## Background
A rental firm hires out humanoid robots to trade fairs, universities and schools. Its units walk among visitors, hand things over and are programmed by students. They are loaded into vans weekly, get knocked and sometimes fall. The firm needs a full-size, battery-powered robot on two legs that its own technicians can keep running. It will take 100 a year.

## Goals
- Stand about 1.5 m tall, and pass an 800 mm door with its arms hanging.
- Weigh no more than 55 kg with its battery.
- Have 30 driven body axes for teaching whole-body motion, besides those of the hands. One arm ends in a two-finger gripper and the other in a five-finger hand.
- Handle 5 kg with each arm, and reach at least 500 mm from shoulder to grip.
- Walk on level floors at 0.7 m/s.
- Run for 2 hours on one charge at a mean draw of 330 W.
- Let one person change the battery within 3 minutes, while the robot stays standing and its computer stays on.
- Let a technician exchange any body joint's drive within 2 hours with hand tools.

## Constraints
- The supply is 48 V DC.
- Use is indoors, with protection to IP20.
- A stop button on the back must cut power to all drives.
- For setting up and repair, the robot hangs from the firm's gantry by two M8 eye bolts, with slings that rise past the head.
- The firm's software uses two stereo depth cameras, one looking ahead and one at the floor in front of the feet. Each is 90 × 25 × 25 mm, with two M3 threads 45 mm apart in its back.

The designer's answer:

## What the joints must carry
I size the joints for a 46 kg robot, which is my tally of the links. Each leg is about 10 kg and each arm 4.4 kg. From shoulder to grip the gripper arm measures 265 + 72 + 60 + 96 + 160 = 653 mm. The arm's own weight adds about 10 N m at the shoulder.

| Axis | Worst steady need, N m | Rated / peak, N m |
|---|---|---|
| Hip pitch | both arms loaded at full reach: 2 × 42 / 2 hips = 42 | 45 / 140 |
| Hip roll | on one leg: 36 kg × 9.81 × 0.126 m = 44 | 45 / 140 |
| Knee | on one leg, thigh level: 43.5 × 9.81 × 0.32 = 137, briefly | 45 / 140 |
| Waist, hip yaw | turning both loads: 4.6 kg m² × 5 rad/s² = 23 | 37 / 60 |
| Ankle pitch | weight 60 mm ahead: 46 × 9.81 × 0.06 = 27 | 29 / 65 |
| Ankle roll | weight on the sole's edge: 46 × 9.81 × 0.047 = 21 | 31 / 70 |
| Shoulder pitch, roll | 5 × 9.81 × 0.653 + 10 = 42 | 37 / 60, 31 / 54 |
| Arm yaw, elbow | 5 × 9.81 × 0.388 + 2 = 21 | 31 / 54 |
| Wrist yaw, pitch | about 17 and 13 | 10 / 36 |
| Wrist roll | 5 × 9.81 × 0.025 = 1.2 | 5 / 16 |
| Neck | head of about 1 kg: under 1 | 5 / 16 |

Standing on both legs, the ankles stay within rating, and the hips by only 7 % with the trunk upright; what a lean adds has to be worked out. A crouch, or one leg with both hands loaded, takes knees or hips above their rating, so these must be short. The shoulders and wrists carry 5 kg only for a short time. Larger drives there would load every joint that carries them, so I keep these, but the firm must still be asked how long it needs 5 kg held; thermistors in the windings guard the shoulders and wrists. The wrists need them most: yaw holds about 17 N m on a rating of 10. A drive that they cut off would drop its load on whoever stands below, so the controller must set the load down at a lower winding temperature, a function still to be written. How long 5 kg can be held, and how far below the cut-off that temperature must lie, has to be tested.

## Choices that set the layout

| Question | Taken | Weighed against it | What decides |
|---|---|---|---|
| Leg gearing | stepped planets, 22.9:1 | strain wave, 100:1 | At 0.7 m/s a step lasts about 0.5 s, and the knee bends 60° and back: 240°/s on average. The 3300 rpm motor gives 866°/s through 22.9:1, but only 198°/s through 100:1. |
| Knee drive | in the thigh, 188 mm above the knee | on the knee axis | On the axis, each kilogram adds 0.46² − 0.275² = 0.14 kg m² to the swinging leg, and the slim knee becomes a 116 mm drum. |
| Battery change | one 700 Wh pack and a 40 Wh buffer | two 350 Wh packs | Each half pack would have to give the 100 A peak alone, through its own socket and door. |

## Three drives for 21 joints
- **Large** (116 × 68 mm, six): hip pitch, hip roll and knee. Peak 6.8 × 22.86 × 0.92 = 143 N m.
- **Medium** (92 × 65 mm, five): waist, hip yaw and shoulder pitch. Peak 2.1 × 36 × 0.90 = 68 N m, held to 60.
- **Small** (68 × 70 mm, ten): shoulder roll, arm yaw, elbow and ankles. These need less speed, so a 100:1 strain wave gear suits them: 7100 rpm gives 426°/s.

All share one layout: frameless motor, hollow shaft, crossed-roller output bearing, and a driver board with both encoders at the rear. Wrists and neck use nine bought servos.

## Hip, knee and ankle
The hip roll axis has a second bearing in the yoke's front cheek, 130 mm from the drive's own. A peak of 140 N m in pitch then loads each by 140 / 0.13 = 1.1 kN, instead of twisting one bearing.

The knee is a parallelogram with 40 mm arms. The coupler's angle changes with the bend, so the controller limits its force to 5 kN. That gives 140 N m between 12° and 100°, 111 N m with the leg straight and 73 N m at 125°. The coupler's weakest section is its upper eye: 5000 N / (8 × 10 mm) = 62 MPa. The notch at its bore and fatigue from walking aren't in this sum and must be added.

One Small drive in the shin tilts the foot through a crank and rod. Another lies on the foot and rolls it.

## Gripper and hand
A 700 N screw actuator swings both fingers on 15 mm levers. At the grip, 66 mm from the pivots, each presses at full force with 350 × 15 / 66 = 80 N. Two rubber pads hold 5 kg if friction exceeds 49 / 160 = 0.31. The screw locks itself, so holding takes no current.

The five-finger hand is bought. With 5 kg hooked over four fingers, each knuckle sees 12.3 N × 42 mm = 0.52 N m, just over its rating of 0.5 and about half its peak.

## Pieces for 100 robots a year
This volume does not justify a mould or die for each of many different shells and links. Milling asks for inside corners as round as the cutter. Powder printing needs no draft, so 2 mm shells can carry their own screw posts.

| Pieces | Material | Process |
|---|---|---|
| Limb, neck and gripper links, pelvis, shoulder plates | aluminium 7075-T6 | milled (thigh stay and wrist flange turned), mostly anodised |
| Torso base, shelf, neck deck, head plate | aluminium 6061-T6 | milled, anodised |
| Torso front and back plates | aluminium 6061-T6 | laser-cut, drilled, anodised |
| Drive housings, flanges, shields, covers | aluminium 7075-T6 | turned, then milled, anodised |
| Rotor shafts, encoder hubs | aluminium 7075-T6 | turned |
| Seal plates, spacers, encoder tubes | aluminium 6061-T6 | turned or sawn |
| Most shells, pads, panels, ducts | PA12 | powder-printed, mostly painted |
| Pelvis covers, light ring | resin | printed |
| Soft fingers | TPU | moulded, with 0.5° draft |
| Visor; soles and finger pads | acrylic; rubber | laser-cut |
| Driver boards, power board | FR4 | etched and populated |

Motors, reducers, bearings, servos, hand, computer, cameras, packs and switchgear are bought.

## Power and leads
Seven fused chains feed the drivers: two of 25 A for the legs and waist, two of 20 A for the shoulders, and three of 10 A for arms and neck. Each lead holds the 48 V pair and a CAN pair. At a Large, Medium or Small drive its plug is 13.4 mm across corners and passes the 14 mm bores of the Large and Medium drives. Both legs' 6.5 mm feeds lie side by side in the waist drive. A plug doesn't fit past the first feed there, so the second gets its plug once it is through. Where a lead must follow a large swing, as at the shoulders, it runs in an outside loop.

Without the battery, a changeover switches to the buffer: 40 Wh / 330 W = 7 minutes.

## Assembly and service
The waist drive goes onto the pelvis block, then the hip pitch drives, tie and covers. Each leg is built on the bench and hung on its hip bracket. The torso grows from its front plate: shelf, shoulder plates, neck deck, back plate, then shells and battery. Arms and head come last.

Each drive slides out of its link as one unit. The knee drive should be among the slowest, because the cap, the thigh covers and the inner thigh plate come off first. The waist drive should be slower still: the hip pitch drives hide four of its six output screws, so both must make way. The battery leaves through the back after two M4 screws.

## Check against the brief

| Target | Verdict |
|---|---|
| About 1.5 m tall | met: 1.51 m |
| 800 mm door | met: about 580 mm over the shoulder loops |
| 55 kg | met, by tally: about 46 kg. The design figure was 40.5 kg, so the excess must be confirmed on a scale |
| 30 axes, gripper and hand | met: 21 + 9 = 30, and one of each |
| 5 kg an arm | by torque, met for short lifts only; just under 3 kg is the lasting limit, set by wrist yaw. The grip on smooth loads is to be tested |
| 500 mm reach | met: 653 mm with the gripper, 593 mm with the hand |
| 0.7 m/s | to be tested |
| 2 h at 330 W | to be tested; 700 / 330 = 2.1 h, but under 2 h once the pack has faded by 6 %, so a larger one must be considered |
| Battery change in 3 min, standing | to be tested; the buffer lasts 7 min |
| Drive exchange in 2 h | to be tested, on the waist drive first |
| 48 V | met: both packs and all drives |
| IP20 | to be tested; the head's neck opening, 124 × 118 mm, admits the 12.5 mm probe, so it needs a boot or IP20 parts inside |
| Stop button | met: it opens the contactor of all drives, and must still do so after the delay asked for below |
| M8 gantry points | met with the head facing ahead: the eyes stand about 240 mm apart, where the head is about 190 mm wide |
| Depth cameras | met: forehead, and belly looking 50° down |
| Knocks, falls, visitors close by | not shown: fall loads and pinch points must be worked out, then tested |

Weak spots, of which the first must be cured and the others stay open:
- The joints have no brakes, so a robot that is stopped while standing will sink or fall unless it hangs on the gantry. Before release, the stop button must make the controller sit the robot down first, and cut power after a short, fixed delay even if it is still up; this has to be tested, in mid-step too. The need is missed: the button lies in the lead of the contactor's coil and cuts power at once, and the computer isn't told. Still to be worked out are a timer that opens the contactor even if the computer or the timer itself fails, a signal from the button to the computer, and the length of the delay, which takes trials of sitting down. The model doesn't have this delayed stop.
- The knee is weakest when fully bent. Whether the robot can rise from there with both hands loaded needs a sum.
- With the arms hanging, several joints reach their full range only after the controller has moved other limbs aside. It must enforce this on students' programs too.

design.py (build123d, millimetres) builds the pieces and their assembly, and ends with product, the parts list, where each made piece names the folder of its shop programs. Its other words: bodies: what moves as one, the first standing still; joins: how the copies of a body hold; joints: a tree, each at 0 in the pose drawn; loops: pins that close a linkage; couples: gears, screws, belts and cables; cables: drawn only; order: each copy with the way it comes from, and how far; show: about six seconds of the product at work; yearly: how many are made in a year; spec: the ratings, loads, sizes and flows of such a product; drives: what moves each axis; tools: tool points with their payload; balances: it walks, flies, swims or balances. Part 1 of 5:

FILE: design.py
"""I, a 1.5 m humanoid robot with 30 body axes, a two-finger gripper and a five-finger hand.

x is the robot's left, -y its front, z up. A link's pieces are drawn about the link's own joint, for the left side.
"""
import math
from bisect import bisect
from collections import defaultdict, namedtuple
from contextlib import contextmanager
from dataclasses import dataclass
from functools import cache
from itertools import accumulate, pairwise

from build123d import *


# ---------------------------------------------------------------- skeleton
WAIST_Z, HIP_Z = 905, 820  # waist flange and hip pitch axis above the floor, legs straight
HIP_X, HIP_DROP = 98, 143  # hip roll axis, from the middle and below the pitch axis
KNEE_IN, THIGH, SHIN = 10, 320, 285  # the knee lies KNEE_IN inside the hip
KNEE_DRIVE = (12, -132)  # y, z from the hip roll axis
ANKLE_DRIVE = (8, -107)  # y, z from the knee
ROLL_DROP, SOLE_DROP = 22, 50  # ankle roll axis below the pitch axis, and the floor below that
SHOULDER = (192, 8, 317)  # where pitch and roll axes meet, from the waist
SHOULDER_CANT = 10  # the pitch axis rises outward
UPPER_ARM, ELBOW_AHEAD = 265, 12
WRIST_YAW_DROP, WRIST_PITCH_DROP, WRIST_ROLL_DROP = 72, 60, 96
NECK_Y, NECK_DRIVE_Z, NECK_ROD = 22, 400, 56  # post behind the waist axis, roll drive above the waist, rod centres
NOD_AHEAD, NOD_RISE, HEAD_RISE = 10, 36, 30  # neck pitch axis from the roll axis, and the yaw flange above that

WAIST_TURN, HEAD_TURN, HEAD_NOD = 6.5, -1, 2
STANCE = {"hip pitch": (-2.2, -2.5), "hip roll": (-1.2, 0), "hip yaw": (5, -2), "knee": (5, 0),
          "shoulder pitch": (-4, 10), "shoulder roll": (1.5, 0.5), "arm yaw": (-28, 4), "elbow": (-9, -58),
          "wrist yaw": (0, -12), "wrist pitch": (3, 10), "wrist roll": (80, 20)}
FINGER_CURL, THUMB_SWING, THUMB_CURL, JAW_OPEN = [(15, 10), (15, 18), (14, 22), (10, 45)], 10, (-18, 14), 14

# ---------------------------------------------------------------- fits and screws
PRESS, SLIP, BOND = 0.04, 0.04, 0.04  # on the diameter: interference, running or locating play, room for adhesive
SNUG, LIGHT_FIT = 0.02, 0.01  # interference of small pins and N7 bearing seats, and of k5 and K6 ones
H7, F7, BUSH_OVER = 0.01, 0.02, 0.05  # a bush's seat over its nominal size, its pin under it, and the loose bush over it
LEAD_IN = 0.4
PITCH = {2: 0.4, 2.5: 0.45, 3: 0.5, 4: 0.7, 5: 0.8, 6: 1, 8: 1.25, 10: 1.5, 12: 1.5}  # coarse, but for the cable glands' M12
CLEAR = {2: 2.4, 2.5: 2.9, 3: 3.4, 4: 4.5, 5: 5.5, 6: 6.6, 8: 9, 2.9: 3.4}  # ISO 273 medium
HEAD = {2: 3.8, 2.5: 4.5, 3: 5.5, 4: 7, 5: 8.5}  # ISO 4762
KEY = {2: 1.5, 2.5: 2, 3: 2.5, 4: 3, 5: 4, 6: 4, 8: 5, 10: 6}
COUNTERBORE = {2: 4.4, 2.5: 5.2, 3: 6.2, 4: 7.8, 5: 9.5, 2.9: 6.2}
BEARINGS = {"6002": (15, 20.4, 32, 9), "6202": (15, 21.5, 35, 11), "6704": (20, 22.6, 27, 4), "6800": (10, 12.9, 19, 5),
            "6804": (20, 23.7, 32, 7)}  # bore, inner ring, outside, width; all have two rubber seals
SHOULDER_SCREWS = {"12x50": (50, 10, 11, 18, 5), "10x36": (36, 6, 10, 15, 4), "8x20": (20, 6, 8, 12, 4),
                   "6x16": (16, 4, 6, 9, 3), "4x5": (5, 3, 5, 6.5, 2.5)}  # shoulder, thread, thread length, head, its height

X, Y, Z = Vector(1, 0, 0), Vector(0, 1, 0), Vector(0, 0, 1)
CUT, KEEP = Mode.SUBTRACT, Mode.INTERSECT
LOW = (Align.CENTER, Align.CENTER, Align.MIN)
Bolts = namedtuple("Bolts", "size length grip spots")  # spots: under each head, z toward the head
Dowels = namedtuple("Dowels", "size length sunk spots")  # spots: on the joint face, z out of the piece that they are pressed into


def facing(point, way, across=None):
    """A place whose z points along way."""
    way = Vector(way)
    return Location(Plane(Vector(point), across or (X if abs(way.X) < 0.5 else Y), way))


def polar(radius, angle):
    return radius * math.cos(math.radians(angle)), radius * math.sin(math.radians(angle))


def on_circle(diameter, count, z=0, start=None):
    """Evenly spaced places; without a start they straddle the x axis."""
    start = 180 / count if start is None else start
    return [Pos(*polar(diameter / 2, start + 360 * k / count), z) for k in range(count)]


def bolts(size, length, grip, way, points):
    return Bolts(size, length, grip, [facing(p, way) for p in points])


def dowels(size, length, sunk, way, points):
    return Dowels(size, length, sunk, [facing(p, way) for p in points])


def moved(at, screws):
    return screws._replace(spots=[at * spot for spot in screws.spots])


# ---------------------------------------------------------------- features, used inside BuildPart
def turned(profile, at=Location(), mode=Mode.ADD):
    """Revolves (radius, z) corners about z; a third number is that corner's chamfer."""
    corners = []
    for k, (r, z, *edge) in enumerate(profile):
        here = Vector(r, z)
        near = [Vector(*p[:2]) for p in (profile[k - 1], profile[(k + 1) % len(profile)])]
        corners += [here + (p - here).normalized() * edge[0] for p in near] if edge else [here]
    section = Face(Wire.make_polygon([(c.X, 0, c.Y) for c in corners]))
    with Locations(*(at if isinstance(at, list) else [at])):
        add(Solid.revolve(section, 360, Axis.Z), mode=mode)


def rod(diameter, z0, z1, at=Location(), mode=Mode.ADD):
    with Locations(*[spot * Pos(0, 0, min(z0, z1)) for spot in (at if isinstance(at, list) else [at])]):
        Cylinder(diameter / 2, abs(z1 - z0), align=LOW, mode=mode)


def bore(diameter, z0, z1, at=Location()):
    rod(diameter, z0, z1, at, CUT)


def outline(*corners):
    """A flat face through (u, v) corners; a third number rounds that corner."""
    with BuildSketch(mode=Mode.PRIVATE) as sketch:
        add(Face(Wire.make_polygon([c[:2] for c in corners])))
        for u, v, *radius in corners:
            if radius and radius[0]:
                fillet(sketch.vertices().sort_by_distance((u, v, 0))[0], radius[0])
    return sketch.sketch_local.face()


def oblong(u0, u1, v0, v1, radius=0):
    return outline((u0, v0, radius), (u1, v0, radius), (u1, v1, radius), (u0, v1, radius))


def belt(*wheels):
    """The face that a belt round (u, v, radius) wheels encloses, taken anticlockwise; radius 0 is a corner."""
    runs = []
    for (u0, v0, r0), (u1, v1, r1) in pairwise(wheels + wheels[:1]):
        out = math.degrees(math.atan2(v1 - v0, u1 - u0) - math.acos((r0 - r1) / math.hypot(u1 - u0, v1 - v0)))
        runs.append((out, Vector(u0, v0) + Vector(polar(r0, out)), Vector(u1, v1) + Vector(polar(r1, out))))
    edges = []
    for (u, v, r), (came, _, start), (goes, end, far) in zip(wheels, runs[-1:] + runs, runs):
        if r:
            middle = Vector(u, v) + Vector(polar(r, came + (goes - came) % 360 / 2))
            edges.append(Edge.make_three_point_arc(start, middle, end))
        edges.append(Edge.make_line(end, far))
    return Face(Wire(edges))


def kinked(face, corner):
    a, b = (e.tangent_at(Vector(corner)) for e in face.edges() if any((Vector(v) - Vector(corner)).length < 1e-4 for v in e.vertices()))
    return abs(a.dot(b)) < 0.9999


def blend(radius, *faces):
    """Faces run together, with the cutter's radius in each inside corner."""
    with BuildSketch(mode=Mode.PRIVATE) as sketch:
        add(faces)
        shape = sketch.sketch_local.face()
        covered = lambda v: sum(shape.is_inside(Vector(v) + Vector(polar(0.2, a))) for a in range(5, 360, 10))
        if corners := [v for v in sketch.vertices() if covered(v) > 18.5 and kinked(shape, v)]:
            fillet(corners, radius)
    return sketch.sketch_local.face()


def disc(u, v, radius):
    return Pos(u, v) * Face(Wire.make_circle(radius))


def stadium(u, v, wide, high):
    radius = min(wide, high) / 2
    du, dv = wide / 2 - radius, high / 2 - radius
    return belt((u - du, v - dv, radius), (u + du, v + dv, radius))


def laid(face, axis, height):
    """A face set square to "x" (drawn in y, z), "y" (drawn in x, z) or "z" (drawn in x, y)."""
    plane, way = {"x": (Plane.YZ, X), "y": (Plane.XZ, Y), "z": (Plane.XY, Z)}[axis]
    return Pos(way * height) * plane.location * face


def prism(face, axis, start, end):
    return Solid.extrude(laid(face, axis, start), {"x": X, "y": Y, "z": Z}[axis] * (end - start))


def slab(face, axis, start, end, mode=Mode.ADD, at=Location()):
    """Extrudes a face along an axis."""
    extrude(at * laid(face, axis, start), end - start, dir=(at * Pos({"x": X, "y": Y, "z": Z}[axis])).position - at.position, mode=mode)


def block(x0, x1, y0, y1, z0, z1, radius=0, mode=Mode.ADD, at=Location()):
    slab(oblong(x0, x1, y0, y1, radius), "z", z0, z1, mode, at)


def clearance(screws, sunk=0):
    """Clearance holes, counterbored over the length sunk."""
    bore(CLEAR[screws.size], -screws.grip - 0.5, 0.5, screws.spots)
    if sunk:
        bore(COUNTERBORE[screws.size], 0, sunk, screws.spots)


def tapped(screws, through=0):
    """Threads at the major diameter: through that thickness, or blind with the tap drill's run-out."""
    major, pitch, mouth = screws.size / 2, PITCH[screws.size], -screws.grip
    if through:
        return bore(screws.size, mouth - through, mouth, screws.spots)
    core, end = major - pitch / 2, -screws.length - 1.5 * pitch
    floor = end - 2 * pitch
    turned([(0, mouth), (major, mouth), (major, end), (core, end), (core, floor), (0, floor - 0.36 * core)], screws.spots, CUT)


def piloted(screws):
    """Pilot holes for thread-forming screws in plastic."""
    bore(round(0.8 * screws.size, 1), -screws.length - 1.5, -screws.grip, screws.spots)


def dowel_seats(pins):
    bore(pins.size - SNUG, -pins.sunk, 0.5, pins.spots)


def dowel_holes(pins, deep=0):
    """In the piece that slides onto them: that deep, or blind."""
    bore(pins.size + SLIP, 0, deep or pins.length - pins.sunk + 1, pins.spots)


def handed(make):
    """make(1) is the left piece, make(-1) its mirror image."""
    left = cache(make)

    def either(side=1):
        with BuildPart() as piece:
            add(left())
            if side < 0:
                mirror(about=Plane.YZ, mode=Mode.REPLACE)
        return piece.part
    return either


# ---------------------------------------------------------------- standard parts
def socket(size, top, depth):
    with BuildSketch(Plane.XY.offset(top)) as hexagon:
        RegularPolygon(KEY[size] / 2, 6, major_radius=False)
    extrude(hexagon.sketch, -depth, mode=CUT)


def make_cap_screw(size, length):
    """ISO 4762"""
    with BuildPart() as screw:
        turned([(0, -length), (size / 2, -length, 0.12 * size), (size / 2, 0), (HEAD[size] / 2, 0),
                (HEAD[size] / 2, size, 0.08 * size), (0, size)])
        socket(size, size, 0.55 * size)
    return screw.part


def make_button_screw(size, length):
    """ISO 7380"""
    across, high = 1.75 * size, 0.55 * size
    with BuildPart() as screw:
        turned([(0, -length), (size / 2, -length, 0.07 * size), (size / 2, 0), (across / 2, 0), (across / 2, 0.15 * high),
                (0.45 * across, 0.4 * high), (0.22 * across, high), (0, high)])
        socket(size, high, 0.6 * high)
    return screw.part


def make_tapping_screw(size, length):
    """Pan-head screw for plastics"""
    with BuildPart() as screw:
        turned([(0, -length), (0.3, -length), (size / 2, 2.3 - length), (size / 2, 0), (2.75, 0), (2.75, 1.4), (1.8, 2.4), (0, 2.4)])
        for turn in 0, 90:
            block(-1.4, 1.4, -0.35, 0.35, 1, 2.4, mode=CUT, at=Rot(0, 0, turn))
    return screw.part


def make_shoulder_screw(size):
    """Low head; the origin is under the head."""
    length, thread, tip, across, high = SHOULDER_SCREWS[size]
    shoulder = float(size.split("x")[0]) - SLIP
    with BuildPart() as screw:
        turned([(0, -length - tip), (thread / 2, -length - tip, 0.1 * thread), (thread / 2, -length), (shoulder / 2, -length, 0.2),
                (shoulder / 2, 0), (across / 2, 0), (across / 2, high, 0.4), (0, high)])
        socket(thread, high, 0.7 * high)
    return screw.part


def make_dowel(diameter, length):
    """ISO 2338, or a ground f7 pin where a bush runs on it"""
    with BuildPart() as pin:
        turned([(0, 0), (diameter / 2, 0, 0.1 * diameter), (diameter / 2, length, 0.1 * diameter), (0, length)])
    return pin.part


def make_ring(bore_d, outside, width, edge=0.3):
    """A bearing ring, bush, spacer or magnet ring, standing on z = 0."""
    edge = min(edge, (outside - bore_d) / 6)
    with BuildPart() as ring:
        turned([(bore_d / 2, 0), (outside / 2, 0, edge), (outside / 2, width, edge), (bore_d / 2, width)])
    return ring.part


def make_bush(shaft, outside, width):
    """Wrapped PTFE-lined bush, with the bore that it has in an H7 seat."""
    return make_ring(shaft + 0.03, outside + BUSH_OVER, width)


def make_flanged_bush():
    """12 x 14 x 17; its flange stands on z = 0."""
    with BuildPart() as bush:
        turned([(6.015, 0.9), (10, 0.9), (10, 0), (seat := (14 + BUSH_OVER) / 2, 0), (seat, -16.1, 0.3), (6.015, -16.1)])
    return bush.part


def make_locknut():
    """ISO 7040 M6"""
    with BuildPart() as nut:
        with BuildSketch() as hexagon:
            RegularPolygon(5, 6, major_radius=False)
        extrude(hexagon.sketch, 5.2)
        turned([(0, 5.2), (4.7, 5.2), (4, 7), (0, 7)])
        bore(6, 0, 7)
    return nut.part


def make_grommet(hole, length):
    """Rubber cable bushing, 0.4 over its hole; its head stands on z = 0. It is slit, and goes on once the plug has passed."""
    way, body = min(hole - 4, 15) / 2, hole / 2 + 0.2
    with BuildPart() as grommet:
        turned([(way, 1.5, 0.8), (hole / 2 + 1.5, 1.5, 0.5), (hole / 2 + 1.5, 0), (body, 0), (body, -length, 0.4), (way, -length, 0.6)])
        block(0, hole, -0.1, 0.1, -length, 1.5, mode=CUT)
    return grommet.part


def make_inner_ring(number):
    bore_d, split, _, width = BEARINGS[number]
    return make_ring(bore_d, split, width, 0.1)


def make_outer_ring(number):
    _, split, outside, width = BEARINGS[number]
    return make_ring(split + 0.1, outside, width)


# ---------------------------------------------------------------- joint modules
# The output face is z = 0 and the module lies toward -z. Its nose passes through the plate that carries it.
@dataclass(frozen=True)
class Drive:
    name: str
    outside: float
    nose: float
    shoulder: float  # below the output face
    plate: float  # of the link that carries it
    mount: tuple  # thread, length, circle, count
    output: tuple  # thread, circle, count, engagement
    pin: float  # two drive pins on the output circle
    pilot: float
    length: float
    roller: tuple = ()  # crossed-roller bearing: bore, outside, width
    gears: tuple = ()  # planetary: module, teeth of the sun and of a planet's rear and front step, planets, width of a step
    step: float = 0  # seat of the ring gear's flange, below the output face
    ring_screw: tuple = ()  # thread, length, circle, grip, count
    seal: tuple = ()  # shaft, outside, width
    stator: tuple = ()  # outside, bore, length
    magnets: float = 0  # depth of the rotor ring
    balls: tuple = ()  # the rotor's front and rear bearing
    tube: tuple = ()  # outside, bore
    board: float = 0
    cover_screw: tuple = ()  # thread, length, circle
    clamp_screw: tuple = ()  # thread, and the angles on the output circle
    encoder: tuple = ()  # outside of its two magnet discs, and the circle that their chips lie on
    leads: tuple = ()  # a phase lead over its insulation, and the circle on which the leads leave the winding
    grooves: tuple = ()  # rows of cooling grooves: the first one's upper flank, count, pitch, depth
    relief: tuple = ()  # pockets between the housing's mounting screws: width, depth, and degrees of arc
    rim_relief: float = 0  # width of the pockets between the cover's screws

    @property
    def teeth(self):
        """Sun, fixed ring and output ring. The sun and the fixed ring mesh with the planets' rear step, the output ring with their front step."""
        _, sun, rear, front, _, _ = self.gears
        return sun, sun + 2 * rear, sun + rear + front

    @property
    def carrier_ratio(self):
        """Turns of the motor for one of the planet carrier."""
        sun, fixed, _ = self.teeth
        return 1 + fixed / sun

    @property
    def ratio(self):
        if not self.gears:
            return -WAVE_RATIO
        (_, _, rear, front, _, _), (_, fixed, output) = self.gears, self.teeth
        return self.carrier_ratio / (1 - fixed * front / (output * rear))

    @property
    def roller_end(self):
        return -LIP_END - self.roller[2]

    @property
    def hub_face(self):
        """Of the reducer's output, whose spigot enters the roller bearing."""
        return self.roller_end + HUB_SPIGOT

    @property
    def ball_end(self):
        return self.hub_face - BEARINGS[self.balls[0]][3]

    @property
    def rows(self):
        """Front and rear face of the planets' front step, and of their rear step."""
        start, wide = self.ball_end - 2, self.gears[5]
        return (start, start - wide), (start - wide - 0.5, start - 2 * wide - 0.5)

    @property
    def ring_face(self):
        return self.rows[1][0] + 0.2 if self.gears else REGISTER - self.step

    @property
    def partition(self):
        """The seal plate's front face."""
        return self.rows[1][1] - 2 if self.gears else -self.step - self.ring_screw[3]

    @property
    def seal_end(self):
        return self.partition - PARTITION - (2.2 if self.gears else 0)

    @property
    def stator_face(self):
        return -self.step - self.ring_screw[3] - self.ring_screw[0] - WINDING_GAP

    @property
    def rear(self):
        return COVER_DEPTH + SHIELD_DEPTH - self.length

    @property
    def seat(self):
        """From the output face to the near face of the carrying plate."""
        return self.shoulder - self.plate


LIP_END, PILOT_HIGH, PIN_HIGH, RING_PIN = 3, 2, 3, 4
HUB_SPIGOT, CLAMP_GAP = 1.5, 0.2  # the gap between flange and reducer lets their screws clamp the roller bearing's inner ring
SHIM, NIP = 0.2, 0.03  # the shim is picked for each bearing, NIP thicker than its room, so that the ring gear's screws clamp the outer ring
PARTITION, SHIELD_DEPTH, SHIELD_SPIGOT, COVER_DEPTH, COVER_FLANGE, BOARD_THICK = 1.2, 7, 1.5, 6.5, 2.5, 1.6
WINDING_HEAD, WINDING_GAP = 3, 1  # beyond the laminations, and from there to any metal
DISC_THICK, DISC_GAP = 1.5, 1.3  # encoder discs, and from each to the board: 0.4 over its chip
FINE_PITCH, RUN_OUT = 0.5, 1
HUB_WALL, HUB_LONG, HUB_PILOT, HUB_SLOT = 1.25, 3, 1.2, (2, 0.8)  # the discs' threaded hubs; a driver turns them by the slot: wide, deep
PLUG_WIDE, PLUG_HIGH, PLUG_DEEP, PLUG_WAY = 12, 6, 9, 15  # keyed 2+2 socket, 25 A and 50 A peak; its plug is 13 across corners; a hole that it passes
NOTCH, BOARD_KEY, PHASE_SPREAD, SENSOR_LEAD, GROOVE = PLUG_WIDE + 1, 6, 38, 2, 3
# Strain wave gear size 17: circular spline 60 h6 x 6.5, with a register of 48 h6 x 2.5 and 16 holes of 3.5 on 54, 20 behind the flexspline's face
WAVE_RATIO, REGISTER, SPLINE_HOLES, FLEXSPLINE, FLEX_WALL = 100, 2.5, 16, 42.4, 0.4
# Insides of the modules
LARGE = Drive("Large", 116, 84, 12, 7, (4, 14, 104, 6), (5, 46, 6, 8), 6, 24, 68,
              roller=(60, 76, 8), gears=(0.8, 35, 25, 20, 5, 6.5), step=26, ring_screw=(4, 10, 88, 3, 6), seal=(25, 32, 4), stator=(100, 78, 18), magnets=4,
              balls=("6704", "6804"), tube=(17, 14), board=96, cover_screw=(3, 16, 108), clamp_screw=(4, (60, 120, 240, 300)), encoder=(34.5, 27),
              leads=(3.4, 85), grooves=((-24, 5, 4.5, 6),), relief=(8.5, 10, 41), rim_relief=5)
MEDIUM = Drive("Medium", 92, 72, 11, 6, (4, 12, 83, 6), (4, 38, 6, 8), 5, 20, 65,
               roller=(50, 66, 8), gears=(0.55, 51, 27, 24, 6, 5), step=25, ring_screw=(2.5, 8, 71, 2.5, 9), seal=(25, 32, 4), stator=(78, 60, 18), magnets=4,
               balls=("6704", "6804"), tube=(17, 14), board=74, cover_screw=(3, 16, 85), clamp_screw=(4, (60, 120, 240, 300)), encoder=(34.5, 27),
               leads=(2.6, 65), grooves=((-22, 4, 4.5, 5),), relief=(6, 9, 39), rim_relief=4)
SMALL = Drive("Small", 68, 53, 11, 5, (3, 10, 60, 6), (3, 24, 4, 5), 4, 14, 70,
              roller=(32, 48, 8), step=29.5, ring_screw=(3, 12, 54, 6.5, 8), seal=(15, 21, 3), stator=(60, 44, 14), magnets=3,
              balls=("6800", "6800"), tube=(7, 4), board=54, cover_screw=(2, 14, 64), clamp_screw=(2.5, (72, 108, 252, 288)), encoder=(30, 22.5),
              leads=(1.8, 45), grooves=((-20, 2, 4.5, 4), (-31.5, 6, 2.7, 2.2)))  # the second row runs together into a waist
SERVO = Drive("Servo", 42, 29, 7, 4, (2.5, 8, 36, 4), (2.5, 17, 4, 4), 2.5, 9, 38)  # bought whole
WRIST = Drive("Wrist servo", 56, 35, 9, 5, (3, 10, 43, 4), (3, 21, 4, 5), 3, 10, 38)  # bought whole, round a size 14 gear of 50
SERVO_WAY = 7  # through both; the round 6 mm plug of hand and gripper passes it


def mount_bolts(drive):
    size, length, circle, count = drive.mount
    return Bolts(size, length, drive.plate, on_circle(circle, count, -drive.seat))


def output_bolts(drive, grip):
    size, circle, count, engaged = drive.output
    return Bolts(size, (grip + engaged) // 2 * 2, grip, on_circle(circle, count, grip))


def drive_pins(drive):
    return on_circle(drive.output[1], 2, start=0)


def rear_bolts(z, size, length, circle, grip, count=3):
    return Bolts(size, length, grip, [spot * Rot(180, 0, 0) for spot in on_circle(circle, count, z - grip, 0)])


def ring_bolts(drive):
    return rear_bolts(-drive.step, *drive.ring_screw)


def ring_pins(drive):
    """Between a planetary ring gear's screws; they take its torque into the housing. The circular spline's eight screws hold 110 N m by friction."""
    return on_circle(drive.ring_screw[2], 3, -drive.step, 180 if drive.ring_screw[4] % 2 else 30)


def clamp_bolts(drive):
    """They draw the flange and the reducer's output onto the roller bearing's inner ring."""
    size, angles = drive.clamp_screw
    return Bolts(size, 8, 4, [Pos(*polar(drive.output[1] / 2, angle), drive.hub_face + 4) for angle in angles])


def cover_bolts(drive):
    return rear_bolts(drive.rear, *drive.cover_screw, SHIELD_DEPTH + COVER_FLANGE)


def socket_reach(drive):
    """The mouths of the two daisy-chain sockets lie this far out along +y and -y."""
    return drive.board / 2 - 1.5 if drive.board else drive.outside / 2 - 9


def winding_leads(drive):
    """Diameter and place of the three phase leads, and of the twin lead of the winding's thermistor."""
    wire, circle = drive.leads
    return [(wire, polar(circle / 2, 180 + turn)) for turn in (-PHASE_SPREAD, 0, PHASE_SPREAD)] + [(SENSOR_LEAD, (circle / 2, 0))]


def arc_pockets(circle, count, start, wide, arc, z0, z1):
    """Evenly spaced pockets on a circle; the first one's middle lies at the start angle."""
    with BuildSketch(Plane.XY.offset(z0)) as pockets:
        for k in range(count):
            SlotArc(Edge.make_circle(circle / 2, start_angle=-arc / 2, end_angle=arc / 2), wide, rotation=start + 360 * k / count)
    extrude(pockets.sketch, z1 - z0, mode=CUT)


def lead_in(diameter, at):
    """Chamfers the mouth of a bore that runs from z = 0 toward +z."""
    turned([(0, 0), (diameter / 2 + LEAD_IN, 0), (diameter / 2, LEAD_IN), (0, LEAD_IN)], at, CUT)


def seat_for(drive, at, room=0, chamfered=True):
    """In a link: the bore for a module's nose, its screw holes, and room for its body."""
    bore(drive.nose + SLIP, -drive.shoulder - 1, 1 - drive.seat, at)
    if chamfered:
        lead_in(drive.nose + SLIP, at * Pos(0, 0, -drive.shoulder))
    clearance(moved(at, mount_bolts(drive)))
    if room:
        bore(drive.outside + 1, -drive.shoulder - room, -drive.shoulder, at)


def hub_for(drive, at, grip, sunk=0, blind=False):
    """In a link: the pilot bore, pin holes and screw holes for a module's output."""
    bore(drive.pilot + SLIP, -1, PILOT_HIGH + 1 if blind else grip + sunk, at)
    lead_in(drive.pilot + SLIP, at)
    bore(drive.pin + SLIP, -1, PIN_HIGH + 1 if blind else grip + sunk, [at * spot for spot in drive_pins(drive)])
    clearance(moved(at, output_bolts(drive, grip)), sunk)


def make_housing(drive):
    outside, nose, stator, roller = drive.outside / 2, drive.nose / 2, (drive.stator[0] + BOND) / 2, drive.roller[1] / 2
    lip, seat, guide, stop = roller - 2, roller - SNUG / 2, roller + SNUG / 2, drive.stator_face - WINDING_HEAD
    ledge = drive.stator[0] / 2 - 1  # the laminations stop on it; over a circular spline, on the seal plate's rim
    room = [(stator, stop), (ledge, stop), (ledge, -drive.step)] if drive.gears else [(stator, -drive.step)]
    with BuildPart() as housing:
        turned([(lip, -1), (nose, -1, LEAD_IN), (nose, -drive.shoulder), (outside, -drive.shoulder, LEAD_IN), (outside, drive.rear, LEAD_IN),
                (stator, drive.rear, LEAD_IN), *room, (guide, -drive.step, LEAD_IN), (guide, drive.roller_end - 1), (seat, drive.roller_end),
                (seat, -LIP_END), (lip, -LIP_END)])
        for screws in mount_bolts(drive), ring_bolts(drive), cover_bolts(drive):
            tapped(screws)
        for first, count, pitch, deep in drive.grooves:
            turned([(outside - deep, 0), (outside, 0), (outside, -GROOVE), (outside - deep, -GROOVE)], [Pos(0, 0, first - pitch * k) for k in range(count)], CUT)
        if drive.gears:
            wide, deep, arc = drive.relief
            bore(drive.ring_screw[0] + SLIP, 0, RING_PIN + 1, ring_pins(drive))
            arc_pockets(drive.mount[2], drive.mount[3], 0, wide, arc, -drive.shoulder, -drive.shoulder - deep)
            arc_pockets(drive.cover_screw[2], 3, 60, drive.rim_relief, 100, drive.rear, drive.rear + 8)
    return housing.part


def make_flange(drive):
    hub, tube, end = drive.roller[0] / 2, drive.tube[0], drive.hub_face + CLAMP_GAP
    way = max(drive.tube[1], 5)  # the smallest boring bar passes
    seat, relief, clamps = hub + LIGHT_FIT / 2, BEARINGS[drive.balls[0]][1] / 2 + 1, clamp_bolts(drive)
    with BuildPart() as flange:
        turned([(way / 2, PILOT_HIGH, LEAD_IN), (drive.pilot / 2, PILOT_HIGH, LEAD_IN), (drive.pilot / 2, 0), (hub + 2, 0, LEAD_IN),
                (hub + 2, -LIP_END), (seat, -LIP_END), (seat, end, LEAD_IN), (relief, end), (relief, end + 0.5),
                (tube / 2 + BOND / 2, end + 0.5, LEAD_IN), (tube / 2 + BOND / 2, -1), (way / 2, -1)])
        tapped(output_bolts(drive, 0), through=-end)
        bore(drive.pin - SNUG, end, 0, drive_pins(drive))
        clearance(clamps, -drive.hub_face - clamps.grip)
    return flange.part


def make_roller_inner(drive):
    bore_d, outside, width = drive.roller
    return make_ring(bore_d, (bore_d + outside) / 2 - 0.1, width, 0.1)


def make_roller_outer(drive):
    bore_d, outside, width = drive.roller
    return make_ring((bore_d + outside) / 2, outside, width)


def make_shim(drive):
    return make_ring(drive.roller[1] - 3, drive.roller[1] - 0.1, SHIM + NIP, 0.02)


def make_bearing_spacer(drive):
    """From the ring gear to the shim behind the roller bearing's outer ring; it stands on z = 0."""
    return make_ring(drive.roller[1] - 3, drive.roller[1] - 0.1, drive.roller_end - SHIM - drive.ring_face)


def pitch_radii(drive):
    """Of sun, fixed ring and output ring. Teeth are left off, and each gear stands at its pitch circle."""
    return [drive.gears[0] * teeth / 2 for teeth in drive.teeth]


def plate_radius(drive):
    """The seal plate lies in a recess of the planetary ring gear, or covers the whole circular spline."""
    return round(pitch_radii(drive)[1] + 2.3, 1) if drive.gears else drive.stator[0] / 2


def make_ring_gear(drive):
    """The planetary reducer's fixed ring, with a lobe for each screw and pin."""
    (size, _, circle, grip, _), register, teeth = drive.ring_screw, drive.roller[1] / 2, pitch_radii(drive)[1]
    recess, end, screws = plate_radius(drive) + BOND / 2, drive.partition - PARTITION, ring_bolts(drive)
    flange, back = max(register + 1.5, circle / 2 - 2.5), -drive.step - grip
    with BuildPart() as ring:
        turned([(teeth, drive.ring_face), (register, drive.ring_face, LEAD_IN), (register, -drive.step), (flange, -drive.step), (flange, back),
                (recess + 1.2, back), (recess + 1.2, end), (recess, end, 0.3), (recess, drive.partition), (teeth, drive.partition)])
        lobes = [Pos(spot.position.X, spot.position.Y) for spot in screws.spots + ring_pins(drive)]
        rod(drive.stator[0] - 2.2 - circle, back, -drive.step, lobes)
        clearance(screws)
        turned([(0, 0), (size / 2, 0), (size / 2, RING_PIN, 0.3), (0, RING_PIN)], ring_pins(drive))
    return ring.part


def output_hub(drive, behind):
    """The front of a reducer's output: spigot, shoulder for the roller bearing, seat of the rotor's front bearing, and two pins that pass the torque through the flange."""
    hub, face, floor = drive.roller[0] / 2, drive.hub_face, drive.ball_end
    seat = (BEARINGS[drive.balls[0]][2] - LIGHT_FIT) / 2
    turned([(seat - 1, floor - 0.8), (seat - 1, floor), (seat, floor), (seat, face, 0.2), (hub - SLIP / 2, face, 0.3), (hub - SLIP / 2, drive.roller_end),
            (hub + 2, drive.roller_end), *behind])
    turned([(0, face), (drive.pin / 2, face), (drive.pin / 2, PIN_HIGH, LEAD_IN), (0, PIN_HIGH)], drive_pins(drive))
    tapped(clamp_bolts(drive), through=face - floor + 0.8)


def make_output_ring(drive):
    teeth, web, end, boss = pitch_radii(drive)[2], drive.ball_end, drive.rows[0][1], BEARINGS[drive.balls[0]][2] / 2 + 1
    with BuildPart() as ring:
        output_hub(drive, [(teeth + 2.7, drive.roller_end - 1.2), (teeth + 2.7, end), (teeth, end), (teeth, web), (boss, web), (boss, web - 0.8)])
    return ring.part


def make_carrier(drive):
    """It floats, with its stepped planets, between the sun and the two rings."""
    (module, _, rear, front, count, _), (sun, _, _) = drive.gears, pitch_radii(drive)
    circle, inside, (first, second) = 2 * sun + module * rear, drive.seal[1] / 2 + 1.9, drive.rows
    with BuildPart() as carrier:
        for z in first[0] + 1.7, second[1] - 0.2:
            turned([(inside, z), (circle / 2 + 4, z), (circle / 2 + 4, z - 1.5), (inside, z - 1.5)])
        rod(5, first[0] + 1, second[1] - 1, planets := on_circle(circle, count))
        for teeth, row in (front, first), (rear, second):
            rod(module * teeth - 0.1, *row, planets)
    return carrier.part


def sun_seat(drive):
    """Larger than the journal, which passes it freely."""
    return BEARINGS[drive.balls[0]][0] + 1


def input_hub(drive, wheel):
    """A reducer's input: its nose backs the front bearing, and the seal runs on its hardened and ground rear end.

    The rotor shaft is pressed in while a sleeve backs the nose, before the bearing is there.
    """
    start, end, nose, seat, land = drive.ball_end, drive.seal_end - 0.6, BEARINGS[drive.balls[0]][1] / 2 - 0.1, sun_seat(drive) / 2, drive.seal[0] / 2
    turned([(seat, start), (nose, start), (nose, wheel[0][1]), *wheel, (land, wheel[-1][1]), (land, end, 0.6), (seat, end, 0.3)])


def make_sun(drive):
    with BuildPart() as sun:
        input_hub(drive, [(pitch_radii(drive)[0], z) for z in drive.rows[1]])
    return sun.part


def make_circular_spline():
    outside, register, teeth = SMALL.stator[0] / 2, SMALL.roller[1] / 2, FLEXSPLINE / 2 + 0.1
    with BuildPart() as spline:
        turned([(teeth + 1, SMALL.ring_face), (register, SMALL.ring_face, 0.3), (register, -SMALL.step), (outside, -SMALL.step, 0.3),
                (outside, SMALL.partition, 0.3), (teeth, SMALL.partition), (teeth, -SMALL.step), (teeth + 1, -SMALL.step)])
        bore(3.5, SMALL.partition, -SMALL.step, on_circle(SMALL.ring_screw[2], SPLINE_HOLES, start=0))
    return spline.part


def make_flexspline():
    """Its boss is ordered to suit the module's flange."""
    cup, neck, flange, end = FLEXSPLINE / 2, 14.5, SMALL.roller_end - 1.2, SMALL.partition + 0.3
    floor = flange - 0.3
    with BuildPart() as flexspline:
        output_hub(SMALL, [(SMALL.roller[0] / 2 + 2, flange), (neck, flange), (neck, floor), (cup, floor), (cup, end), (cup - FLEX_WALL, end),
                           (cup - FLEX_WALL, floor - FLEX_WALL), (neck, floor - FLEX_WALL), (neck, SMALL.ball_end - 0.8)])
    return flexspline.part


def make_wave_generator():
    """With its flexible bearing; the seal's boss lies in its dished back."""
    rim, front, back, dish = FLEXSPLINE / 2 - FLEX_WALL - 0.1, -SMALL.step - 0.2, SMALL.partition + 0.3, SMALL.seal[1] / 2 + 2
    with BuildPart() as generator:
        input_hub(SMALL, [(rim, front), (rim, back), (dish, back), (dish, front - 3)])
    return generator.part


def make_seal_plate(drive):
    """Shuts the reducer's grease off from the motor; it is bedded in sealant on the ring gear."""
    _, seal, wide = drive.seal
    rim, boss, front, back, floor = plate_radius(drive), seal / 2 + 1.4, drive.partition, drive.partition - PARTITION, drive.seal_end + wide
    stop = drive.stator_face - WINDING_HEAD
    behind = [(rim, back), (boss, back), (boss, drive.seal_end)] if drive.gears else [(rim, stop), (rim - 1, stop), (rim - 1, back)]
    with BuildPart() as plate:
        turned([(seal / 2 - 1.5, floor + 0.8), (boss, floor + 0.8), (boss, front), (rim, front, 0.2), *behind, (seal / 2, drive.seal_end, 0.3),
                (seal / 2, floor), (seal / 2 - 1.5, floor)])
        if not drive.gears:
            size, _, circle, _, count = drive.ring_screw
            for k in range(count):  # notches for the screws' heads
                slab(belt((circle / 2, 0, COUNTERBORE[size] / 2), (rim + 1, 0, COUNTERBORE[size] / 2)), "z", stop, front, CUT, Rot(0, 0, 360 * k / count))
    return plate.part


def make_shaft_seal(drive):
    """It stands on z = 0; its lip looks up, toward the grease, and grips the hub by 0.2."""
    shaft, outside, wide = drive.seal[0] / 2, drive.seal[1] / 2 + 0.1, drive.seal[2]
    with BuildPart() as seal:
        turned([(shaft + 0.5, 0), (outside, 0), (outside, wide, 0.4), (outside - 1.2, wide), (outside - 1.2, 1), (shaft + 1.3, 1),
                (shaft + 0.8, wide - 0.4), (shaft - 0.2, wide - 0.9)])
    return seal.part


def make_stator(drive):
    """Laminations, with the winding heads at both ends; a thermistor lies in the winding."""
    outside, inside, length, head = drive.stator[0] / 2, drive.stator[1] / 2, drive.stator[2], WINDING_HEAD
    with BuildPart() as stator:
        turned([(inside, -head), (inside + 1, -head), (inside + 1, 0, 1), (outside - 2, 0, 1), (outside - 2, -head), (outside, -head),
                (outside, head - length), (outside - 2, head - length), (outside - 2, -length, 1), (inside + 1, -length, 1),
                (inside + 1, head - length), (inside, head - length)], Pos(0, 0, drive.stator_face))
    return stator.part


def rotor_bore(drive):
    return drive.stator[1] - 1 - 2 * drive.magnets


def make_rotor(drive):
    return make_ring(rotor_bore(drive), drive.stator[1] - 1, drive.stator[2] - 2 * WINDING_HEAD)


def board_face(drive):
    return drive.rear - SHIELD_DEPTH + 1 + BOARD_THICK


def rear_ball(drive):
    """Where the rear rotor bearing stands."""
    return drive.rear + 1


def motor_disc_face(drive):
    return board_face(drive) + DISC_GAP


def output_disc_face(drive):
    return board_face(drive) - BOARD_THICK - DISC_GAP


def motor_thread(drive):
    return BEARINGS[drive.balls[1]][0]


def output_thread(drive):
    return drive.tube[0] - 1


def make_rotor_shaft(drive):
    """Its rear end has a fine thread for the encoder's hub."""
    bore_d, _, _, width = BEARINGS[drive.balls[1]]
    journal, collar, tight = (bore_d + LIGHT_FIT) / 2, bore_d / 2 + 1.6, (sun_seat(drive) + PRESS) / 2
    way, seat, gear, stop = drive.tube[0] / 2 + 0.4, (rotor_bore(drive) - BOND) / 2, drive.seal_end - 0.6, drive.stator_face - WINDING_HEAD
    back, end = rear_ball(drive) + width, motor_disc_face(drive)
    with BuildPart() as shaft:
        turned([(way, drive.hub_face), (journal, drive.hub_face, 0.3), (journal, drive.ball_end), (tight, drive.ball_end, 0.3), (tight, gear),
                (collar, gear), (collar, stop + 1.2), (seat + 1.5, stop + 1.2), (seat + 1.5, stop), (seat, stop), (seat, stop - 3.5, LEAD_IN),
                (collar, stop - 3.5), (collar, back), (journal, back), (journal, rear_ball(drive) + RUN_OUT), (bore_d / 2, rear_ball(drive)),
                (bore_d / 2, end, 0.3), (way, end)])
    return shaft.part


def socket_notches(drive, inside, z0, z1, radius):
    for turn in 0, 180:
        block(-NOTCH / 2, NOTCH / 2, inside, drive.outside / 2 + 4, z0, z1, radius, CUT, Rot(0, 0, turn))


def make_end_shield(drive):
    """Slides over the rear rotor bearing, which retaining compound holds, and carries the driver board on a ledge."""
    outside, spigot, seat, board = drive.outside / 2, drive.stator[0] / 2, (BEARINGS[drive.balls[1]][2] + SNUG) / 2, drive.board / 2 + 0.1
    rear, end, floor, web = drive.rear, drive.rear - SHIELD_DEPTH, rear_ball(drive), drive.rear + SHIELD_SPIGOT
    hub = floor + BEARINGS[drive.balls[1]][3]
    with BuildPart() as shield:
        turned([(seat - 1.5, floor), (seat, floor), (seat, hub, LEAD_IN), (seat + 2, hub), (seat + 2, web),
                (spigot, web, LEAD_IN), (spigot, rear), (outside, rear, LEAD_IN), (outside, end, LEAD_IN), (board, end, LEAD_IN),
                (board, board_face(drive)), (board - 1.4, board_face(drive)), (board - 1.4, web - 2), (seat - 1.5, web - 2)])
        clearance(cover_bolts(drive))
        for wire, at in winding_leads(drive):
            bore(round(wire + 1.5, 1), web - 2, web, Pos(at))
        bore(BOARD_KEY + 0.2, end, board_face(drive), Pos(-drive.board / 2, 0))
        socket_notches(drive, board - 6, end, end + 1, 0)
        if drive.rim_relief:
            arc_pockets(drive.cover_screw[2] - 1, 3, 60, drive.rim_relief, 100, rear, end + 2.5)
    return shield.part


def make_encoder_tube(drive):
    """Takes the output angle to the board, and cables through the joint. Its rear end has a fine thread and a shoulder for the encoder's hub."""
    outside, way, thread, shoulder = drive.tube[0] / 2, drive.tube[1] / 2, output_thread(drive) / 2, output_disc_face(drive)
    with BuildPart() as tube:
        turned([(way, -1), (outside, -1), (outside, shoulder), (thread, shoulder), (thread, shoulder - HUB_LONG, 0.3), (way, shoulder - HUB_LONG, 0.3)])
    return tube.part


def driver_slot(end):
    wide, deep = HUB_SLOT
    block(-20, 20, -wide / 2, wide / 2, end, end + deep, mode=CUT)


def make_motor_hub(drive):
    """Screws onto the rotor shaft until its face, z = 0, clamps the rear bearing; its collar sets the disc's gap. It unscrews with its disc."""
    thread, end = motor_thread(drive) / 2, motor_disc_face(drive) - rear_ball(drive)
    seat, collar = thread + HUB_WALL, thread + 2 * HUB_WALL
    with BuildPart() as hub:
        turned([(thread, 0), (seat, 0), (seat, -0.6), (collar, -0.6), (collar, end + DISC_THICK), (seat, end + DISC_THICK), (seat, end, 0.2), (thread, end)])
        driver_slot(end)
    return hub.part


def make_output_hub(drive):
    """Screws onto the encoder tube until its face, z = 0, meets the shoulder; its collar sets the disc's gap. It unscrews with its disc, and frees the board."""
    thread = output_thread(drive) / 2
    seat, collar, pilot = thread + HUB_WALL, thread + 2 * HUB_WALL, thread + SLIP / 2
    with BuildPart() as hub:
        turned([(pilot, 0), (seat, 0, 0.2), (seat, -DISC_THICK), (collar, -DISC_THICK), (collar, -HUB_LONG), (thread, -HUB_LONG), (thread, -HUB_PILOT), (pilot, -HUB_PILOT)])
        driver_slot(-HUB_LONG)
    return hub.part


def make_motor_encoder(drive):
    """Multipole disc with a master and a nonius track; its field reaches no further than its own chip."""
    return make_ring(motor_thread(drive) + 2 * HUB_WALL + BOND, drive.encoder[0], DISC_THICK)


def make_output_encoder(drive):
    """The same tracks, on the far side of the board."""
    return make_ring(output_thread(drive) + 2 * HUB_WALL + BOND, drive.encoder[0], DISC_THICK)


def make_driver_board(drive):
    with BuildPart() as board:
        rod(drive.board, 0, BOARD_THICK)
        rod(BOARD_KEY, 0, BOARD_THICK, Pos(-drive.board / 2, 0))  # keys it in the end shield
        bore(drive.tube[0] + 1, 0, BOARD_THICK)
    return board.part


def make_rear_cover(drive):
    outside, board, start, end = drive.outside / 2, drive.board / 2, drive.rear - SHIELD_DEPTH, -drive.length
    way = drive.tube[0] / 2 + 0.5
    with BuildPart() as cover:
        turned([(way, end + 1.5), (board - 1.4, end + 1.5), (board - 1.4, start + 1), (board, start + 1, 0.3), (board, start),
                (outside, start, LEAD_IN), (outside, start - COVER_FLANGE, LEAD_IN), (board + 1, start - COVER_FLANGE),
                (board + 1, end, 1), (way, end)])
        clearance(cover_bolts(drive))
        socket_notches(drive, socket_reach(drive) - PLUG_DEEP - 1.5, end, start + 1, 2.5)  # the plugs go straight in from the rim
    return cover.part


def make_cable_guide():
    """Slit grommet with a rounded mouth, in a hollow module's rear cover, z = 0. It stands still, and is narrower than the tube, so that no cable meets the turning rim."""
    way, body, head, nose = LARGE.tube[1] / 2 - 0.4, LARGE.tube[0] / 2 + 0.7, 0.8, -2.6
    with BuildPart() as guide:
        with BuildSketch(Plane.XZ) as profile:
            add(outline((way, head, 2.5), (body + 1.5, head, 0.5), (body + 1.5, 0), (body, 0), (body, nose, 0.5), (way, nose, 0.5)))
        revolve(profile.sketch)
        block(0, 20, -0.1, 0.1, nose, head, mode=CUT)
    return guide.part


def make_servo_case(servo):
    """Bought servo for wrists and neck: motor, strain-wave gear, encoders and driver in one case."""
    outside, nose, hub = servo.outside / 2, servo.nose / 2, servo.nose / 2 - 2.5
    with BuildPart() as case:
        turned([(hub + 0.05, -1), (nose, -1, LEAD_IN), (nose, -servo.shoulder), (outside, -servo.shoulder, 0.5), (outside, 8 - servo.length),
                (outside - 0.5, 7.5 - servo.length), (outside, 7 - servo.length), (outside, -servo.length, 1.5), (SERVO_WAY / 2, -servo.length),
                (SERVO_WAY / 2, -8), (hub + 0.05, -8)])
        tapped(mount_bolts(servo))
        for turn in 0, 180:  # keyed sockets
            block(-4.5, 4.5, socket_reach(servo), outside, -servo.length, 6 - servo.length, mode=CUT, at=Rot(0, 0, turn))
    return case.part


def make_servo_output(servo):
    hub = servo.nose / 2 - 2.5
    with BuildPart() as output:
        turned([(SERVO_WAY / 2, PILOT_HIGH), (servo.pilot / 2, PILOT_HIGH, LEAD_IN), (servo.pilot / 2, 0), (hub, 0, LEAD_IN), (hub, -8), (SERVO_WAY / 2, -8)])
        turned([(0, 0), (servo.pin / 2, 0), (servo.pin / 2, PIN_HIGH, 0.3), (0, PIN_HIGH)], drive_pins(servo))
        tapped(output_bolts(servo, 0))
    return output.part


# ---------------------------------------------------------------- pelvis (origin: middle of the hip pitch axis)
HIP_FACE, BLOCK_LOW, BLOCK_TOP, BLOCK_X, BLOCK_Y, TIE_LOW = 73, 62, WAIST_Z - HIP_Z, 70, 41, -66
RING_OUT = HIP_FACE - LARGE.seat
RING_IN = RING_OUT - LARGE.plate
HIP_PITCH_AT = facing((HIP_FACE, 0, 0), X)
HIP_PITCH_CASE = HIP_PITCH_AT * Rot(0, 0, 90)  # its sockets look fore and aft, behind the pelvis covers
WAIST_ON_PELVIS = facing((0, 0, BLOCK_TOP), -Z)
RING_BOLTS = bolts(4, 25, 18, Z, [((RING_IN + RING_OUT) / 2, y, BLOCK_LOW + 18) for y in (-33, -12, 12, 33)])
RING_PINS = dowels(4, 12, 6, Z, [((RING_IN + RING_OUT) / 2, y, BLOCK_LOW) for y in (-22.5, 22.5)])
LUG_IN, LUG_Y = 42, 26  # two lugs reach over the drive, so that the screws take the roll moment as a couple
LUG_BOLTS = bolts(5, 20, 11, Z, [(LUG_IN + 6, y, BLOCK_LOW + 11) for y in (-35, 35)])
TONGUE_TOP, TIE_THICK = 72, 6.4
TIE_BOLTS = bolts(3, 12, LARGE.plate, X, [(RING_OUT, y, TIE_LOW + TIE_THICK / 2) for y in (-9, 9)])
LEG_LEAD, CLAMP_REACH, CLAMP_DIP = 6.5, 36, 35  # each leg's lead is held this far from the hip pitch axis, at this angle below the level
CLAMP_SCREWS = bolts(2.9, 9.5, TIE_THICK - 3, -Z, [(0, y, TIE_LOW + 3) for y in (-6, 6)])


def posts(way, points, length=8, grip=3):
    """Screws of a cover, given by the points on the frame that its posts stand on."""
    return bolts(3, length, grip, way, [Vector(p) + Vector(way) * grip for p in points])


PELVIS_POSTS = [posts(X * s, [(s * 32, -51, (BLOCK_LOW + TONGUE_TOP) / 2)]) for s in (-1, 1)]
HALF_TURN = Rot(0, 0, 180)


def make_pelvis_block():
    with BuildPart() as pelvis:
        block(-BLOCK_X, BLOCK_X, -BLOCK_Y, BLOCK_Y, BLOCK_LOW, BLOCK_TOP, 4)
        slab(blend(3.5, oblong(-32, 32, -60, 60, 4), oblong(-BLOCK_X, BLOCK_X, -BLOCK_Y, BLOCK_Y, 4)), "z", BLOCK_LOW, TONGUE_TOP)  # tongues for the covers
        for turn in Location(), HALF_TURN:
            block(27, 57, 1 - LUG_Y, LUG_Y - 1, BLOCK_LOW, BLOCK_TOP - 6, 7, CUT, turn)
            slab(stadium(0, 49.5, 40, 14), "z", BLOCK_LOW, TONGUE_TOP, CUT, turn)
            slab(disc(0, BLOCK_LOW - 12, 28), "x", BLOCK_X - 2, BLOCK_X, CUT, turn)  # arch over the hip drive
            bore(8, 57, BLOCK_X, turn * facing((0, 0, BLOCK_LOW + 8), X))
            for screws in RING_BOLTS, LUG_BOLTS:
                clearance(moved(turn, screws), BLOCK_TOP - BLOCK_LOW)
            dowel_holes(moved(turn, RING_PINS))
            for screws in PELVIS_POSTS:
                tapped(moved(turn, screws))
        hub_for(MEDIUM, WAIST_ON_PELVIS, 6, BLOCK_TOP - BLOCK_LOW - 6)
    return pelvis.part

def make_pelvis_ring():
    with BuildPart() as ring:
        slab(belt((0, 0, 61), (BLOCK_Y, BLOCK_LOW, 0), (-BLOCK_Y, BLOCK_LOW, 0), (0, 0, 61), (-16, TIE_LOW, 0), (16, TIE_LOW, 0)), "x", RING_IN, RING_OUT)
        for s in -1, 1:
            slab(outline((s * LUG_Y, BLOCK_LOW), (s * LUG_Y, 40), (s * BLOCK_Y, 40), (s * BLOCK_Y, BLOCK_LOW)), "x", LUG_IN, RING_IN)
        seat_for(LARGE, HIP_PITCH_CASE, room=RING_IN - LUG_IN)
        tapped(RING_BOLTS)
        tapped(LUG_BOLTS)
        dowel_seats(RING_PINS)
        clearance(TIE_BOLTS)
    return ring.part


def make_pelvis_tie():
    with BuildPart() as tie:
        block(-RING_IN, RING_IN, -16, 16, TIE_LOW, TIE_LOW + TIE_THICK)
        for turn in Location(), HALF_TURN:
            slab(stadium(28, 0, 42, 16), "z", TIE_LOW, 0, CUT, turn)
            tapped(moved(turn, TIE_BOLTS))
        clearance(CLAMP_SCREWS, TIE_THICK - CLAMP_SCREWS.grip)
    return tie.part


def make_lead_clamp():
    """Stands on the tie between the hip pitch drives; each leg's lead snaps into a fork, 0.3 under its size."""
    foot, eye = TIE_LOW + TIE_THICK, (LEG_LEAD - 0.3) / 2
    with BuildPart() as clamp:
        block(-4.5, 4.5, -14, 14, foot, foot + 12)
        for turn in Location(), HALF_TURN:
            arm = turn * Rot(-CLAMP_DIP, 0, 0) * Pos(0, CLAMP_REACH, 0)
            block(-4.5, 4.5, -4, 4, -37, 4.5, at=arm)
            bore(2 * eye, -5, 5, arm * facing((0, 0, 0), Y))
            slab(outline((-2.4, 0), (2.4, 0), (2.4, 3), (3.3, 4.5), (-3.3, 4.5), (-2.4, 3)), "y", -5, 5, CUT, arm)
        piloted(CLAMP_SCREWS)
    return clamp.part


# ---------------------------------------------------------------- hip (origin as the pelvis)
BRACKET_IN, BRACKET_OUT, BRACKET_R, BRACKET_WEB = 79, 135, 31, 12
YOKE_TOP, YOKE_THICK, YOKE_HALF, CHEEK_OUT, CHEEK_IN, ROLL_FACE = -69, 10, 37, -72, -58, 60
YOKE_REAR = ROLL_FACE + LARGE.seat
HIP_ROLL_AT = facing((HIP_X, ROLL_FACE, -HIP_DROP), -Y, Z)
PIVOT_BALL, WASHER = "6002", 1.6
PIVOT_AT = facing((HIP_X, CHEEK_IN, -HIP_DROP), -Y)  # rear face of the cheek's bearing
SCOOP, SCOOP_EDGE, SCOOP_TILT = [(0, 0, 14), (0, 62, 22)], 3, 3  # round the pivot; it widens upward, and its floor runs out of the cheek
SCOOP_AT = Pos(HIP_X, CHEEK_OUT + 2.4, -HIP_DROP) * Rot(90 + SCOOP_TILT, 0, 0)
BRACKET_BOLTS = bolts(5, 16, 7, Z, [(x, y, YOKE_TOP + 7) for x in (107, 126) for y in (-17, 17)])
BRACKET_PINS = dowels(5, 12, 6, Z, [(116.5, y, YOKE_TOP) for y in (-17, 17)])
YOKE_BOLTS = bolts(4, 16, LARGE.plate, Y, [(HIP_X + x, YOKE_REAR + LARGE.plate, YOKE_TOP - YOKE_THICK / 2) for x in (-20, -7, 7, 20)])
YOKE_PINS = dowels(5, 16, 9, Y, [(HIP_X + x, YOKE_REAR, YOKE_TOP - YOKE_THICK / 2) for x in (-31, 31)])  # for the roll torque


def make_hip_bracket():
    foot, wall = YOKE_TOP + 7, 3.5
    with BuildPart() as bracket:
        body = belt((0, 0, BRACKET_R), (-BRACKET_R, YOKE_TOP, 0), (BRACKET_R, YOKE_TOP, 0))
        slab(blend(12, body, outline((-37, YOKE_TOP), (37, YOKE_TOP), (37, foot - 2), (25, foot + 18), (-25, foot + 18), (-37, foot - 2))), "x", BRACKET_IN, BRACKET_OUT)
        rod(2 * BRACKET_R, 0, BRACKET_IN - HIP_FACE, HIP_PITCH_AT)
        slab(outline((96, BRACKET_R), (BRACKET_OUT, foot + 7), (BRACKET_OUT + 1, foot + 7), (BRACKET_OUT + 1, BRACKET_R + 1), (96, BRACKET_R + 1)), "y", -40, 40, CUT)
        inside = BRACKET_R - wall
        slab(belt((0, 0, inside), (7 - inside, foot + 7, 7), (inside - 7, foot + 7, 7)), "x", HIP_FACE + BRACKET_WEB, BRACKET_OUT, CUT)
        hub_for(LARGE, HIP_PITCH_AT, BRACKET_WEB)
        clearance(BRACKET_BOLTS)
        dowel_holes(BRACKET_PINS, foot - YOKE_TOP)
        bore(PLUG_WAY, YOKE_TOP, foot, Pos(HIP_X, 0))
    return bracket.part


@handed
def make_hip_yoke():
    """Top plate and front cheek, which carries the roll axis' second bearing."""
    under, low = YOKE_TOP - YOKE_THICK, -HIP_DROP - 30
    with BuildPart() as scoop:
        with BuildSketch(SCOOP_AT):
            add(belt(*SCOOP))
        extrude(amount=2 * SCOOP_EDGE)
        fillet(scoop.faces().filter_by(Plane(SCOOP_AT)).sort_by(Axis.Y)[-1].edges(), SCOOP_EDGE)
    with BuildPart() as yoke:
        slab(outline((YOKE_REAR, YOKE_TOP), (CHEEK_OUT, YOKE_TOP, 16), (CHEEK_OUT, low), (CHEEK_IN, low), (CHEEK_IN, 20 - HIP_DROP),
                     (CHEEK_IN - 5, 33 - HIP_DROP, 9), (CHEEK_IN - 5, under, 9), (YOKE_REAR, under)), "x", HIP_X - YOKE_HALF, HIP_X + YOKE_HALF)
        slab(outline((HIP_X - YOKE_HALF, 0), (HIP_X - YOKE_HALF, low, 36), (HIP_X + YOKE_HALF, low, 36), (HIP_X + YOKE_HALF, 0)), "y", -80, 80, KEEP)
        add(scoop.part, mode=CUT)
        _, _, seat, width = BEARINGS[PIVOT_BALL]
        bore(seat - SNUG, 0, width, PIVOT_AT)
        lead_in(seat - SNUG, PIVOT_AT)
        bore(seat - 4, width, width + 0.6, PIVOT_AT)  # clears the inner ring
        bore(19, width, CHEEK_IN - CHEEK_OUT, PIVOT_AT)
        bore(PLUG_WAY, under, YOKE_TOP, Pos(HIP_X, 0))
        tapped(BRACKET_BOLTS, through=YOKE_THICK)
        tapped(YOKE_BOLTS)
        dowel_seats(YOKE_PINS)
        dowel_seats(BRACKET_PINS)
    return yoke.part


def make_roll_ring():
    """Its origin lies over the roll axis."""
    with BuildPart() as ring:
        slab(blend(9, disc(0, -HIP_DROP, 59), oblong(-YOKE_HALF, YOKE_HALF, -HIP_DROP, YOKE_TOP)), "y", YOKE_REAR, YOKE_REAR + LARGE.plate)
        seat_for(LARGE, Pos(-HIP_X, 0) * HIP_ROLL_AT)
        clearance(moved(Pos(-HIP_X, 0), YOKE_BOLTS))
        dowel_holes(moved(Pos(-HIP_X, 0), YOKE_PINS), LARGE.plate)
    return ring.part


# ---------------------------------------------------------------- cradle and thigh (origin: where roll and yaw axes meet)
YAW_FACE, CRADLE_R, CRADLE_TOP, CRADLE_BACK = -39, 52, 10, 8
HIP_YAW_AT = facing((0, 0, YAW_FACE), -Z, Y)
ROLL_ON_CRADLE = facing((0, ROLL_FACE, 0), -Y, Z)
SPIGOT_AT = facing((0, CHEEK_IN, 0), -Y)  # the shoulder of the pivot's spigot
PIVOT_BOLT = moved(SPIGOT_AT, bolts(6, 10, WASHER, Z, [(0, 0, BEARINGS[PIVOT_BALL][3] + WASHER)]))


def make_hip_cradle():
    """The cheek's bearing is clamped on its spigot, which is a little shorter than the inner ring."""
    floor, back = YAW_FACE + MEDIUM.seat, ROLL_FACE - CRADLE_BACK
    bore_d, ring_d, _, width = BEARINGS[PIVOT_BALL]
    spigot, shoulder = (bore_d + LIGHT_FIT) / 2, ring_d / 2 - 1.2
    with BuildPart() as cradle:
        slab(belt(ring := (0, 0, CRADLE_R), (-11.5, CHEEK_IN + 2, 0), (11.5, CHEEK_IN + 2, 0), ring, (33, ROLL_FACE, 0), (-33, ROLL_FACE, 0)), "z", floor, CRADLE_TOP)
        slab(belt((0, 0, 33), (-33, -20, 0), (33, -20, 0)), "y", back, ROLL_FACE)
        slab(blend(7, disc(0, 0, MEDIUM.outside / 2 + 0.5), outline((-33, 0), (33, 0), (33, back, 6.5), (-33, back, 6.5))), "z", floor + MEDIUM.plate, CRADLE_TOP, CUT)
        seat_for(MEDIUM, HIP_YAW_AT)
        hub_for(LARGE, ROLL_ON_CRADLE, CRADLE_BACK)
        for spot in moved(ROLL_ON_CRADLE, output_bolts(LARGE, CRADLE_BACK)).spots:
            if spot.position.Z < CRADLE_TOP - 5:
                bore(9.5, 50, 120, spot)  # ways for the screws and their key
        turned([(0, -2), (shoulder, -2), (shoulder, 0), (spigot, 0), (spigot, width - CLAMP_GAP, 0.25), (0, width - CLAMP_GAP)], SPIGOT_AT)
        tapped(PIVOT_BOLT)
    return cradle.part


NECK_LOW, LUG_LOW, SHIN_HALF, CHEEK_THICK, KNEE_FACE = -57, -75, 18, 12, -1
INNER_PLATE = -KNEE_IN - SHIN_HALF - 1  # faces toward the shin
OUTER_PLATE = -KNEE_IN + SHIN_HALF + 1
SEAT_IN = KNEE_FACE + LARGE.seat
KNEE_CRANK, KNEE_LEVER, KNEE_HUB = 40, 30, 19  # both arms of the parallelogram, and their angle behind the plumb line
KNEE_DRIVE_AT = facing((KNEE_FACE, *KNEE_DRIVE), -X)
LUG_SPOTS = [(y, z) for y in (-27, 27) for z in (-62, -71)]
OUTER_BOLTS = bolts(4, 14, LARGE.plate, X, [(SEAT_IN + LARGE.plate, y, z) for y, z in LUG_SPOTS])
INNER_BOLTS = bolts(4, 14, 7, -X, [(INNER_PLATE - 7, y, z) for y, z in LUG_SPOTS])
LUG_HALF = 41
THIGH_PINS = [dowels(5, 12, 6, X * s, [(x, y, -66.5) for y in (-36.5, 36.5)]) for s, x in ((1, SEAT_IN), (-1, INNER_PLATE))]  # outer and inner plate
CRANK_SEAT = facing((INNER_PLATE - 1, *KNEE_DRIVE), -X)  # of the knee crank's second bearing, in the inner plate
STAY_AT = (0, -240)
STAY_BOLTS = [bolts(5, 16, 6, X, [(OUTER_PLATE + 6, *STAY_AT)]), bolts(5, 16, 6, -X, [(INNER_PLATE - 6, *STAY_AT)])]
KNEE_PIN, KNEE_SEAT = SHOULDER_SCREWS["12x50"], 5  # the pin's shoulder sits this deep in the outer plate, and takes the shear off its thread
KNEE_PIN_AT = facing((OUTER_PLATE + KNEE_SEAT - KNEE_PIN[0], 0, -THIGH), -X)
THIGH_POSTS = [[posts(-X, [(INNER_PLATE - CHEEK_THICK, y, -95)]), posts(X, [(OUTER_PLATE + CHEEK_THICK, y, -255)])] for y in (-12, 20)]
CAP_POSTS = posts(X, [(OUTER_PLATE + CHEEK_THICK, KNEE_DRIVE[0] + y, -201) for y in (-13, 13)])
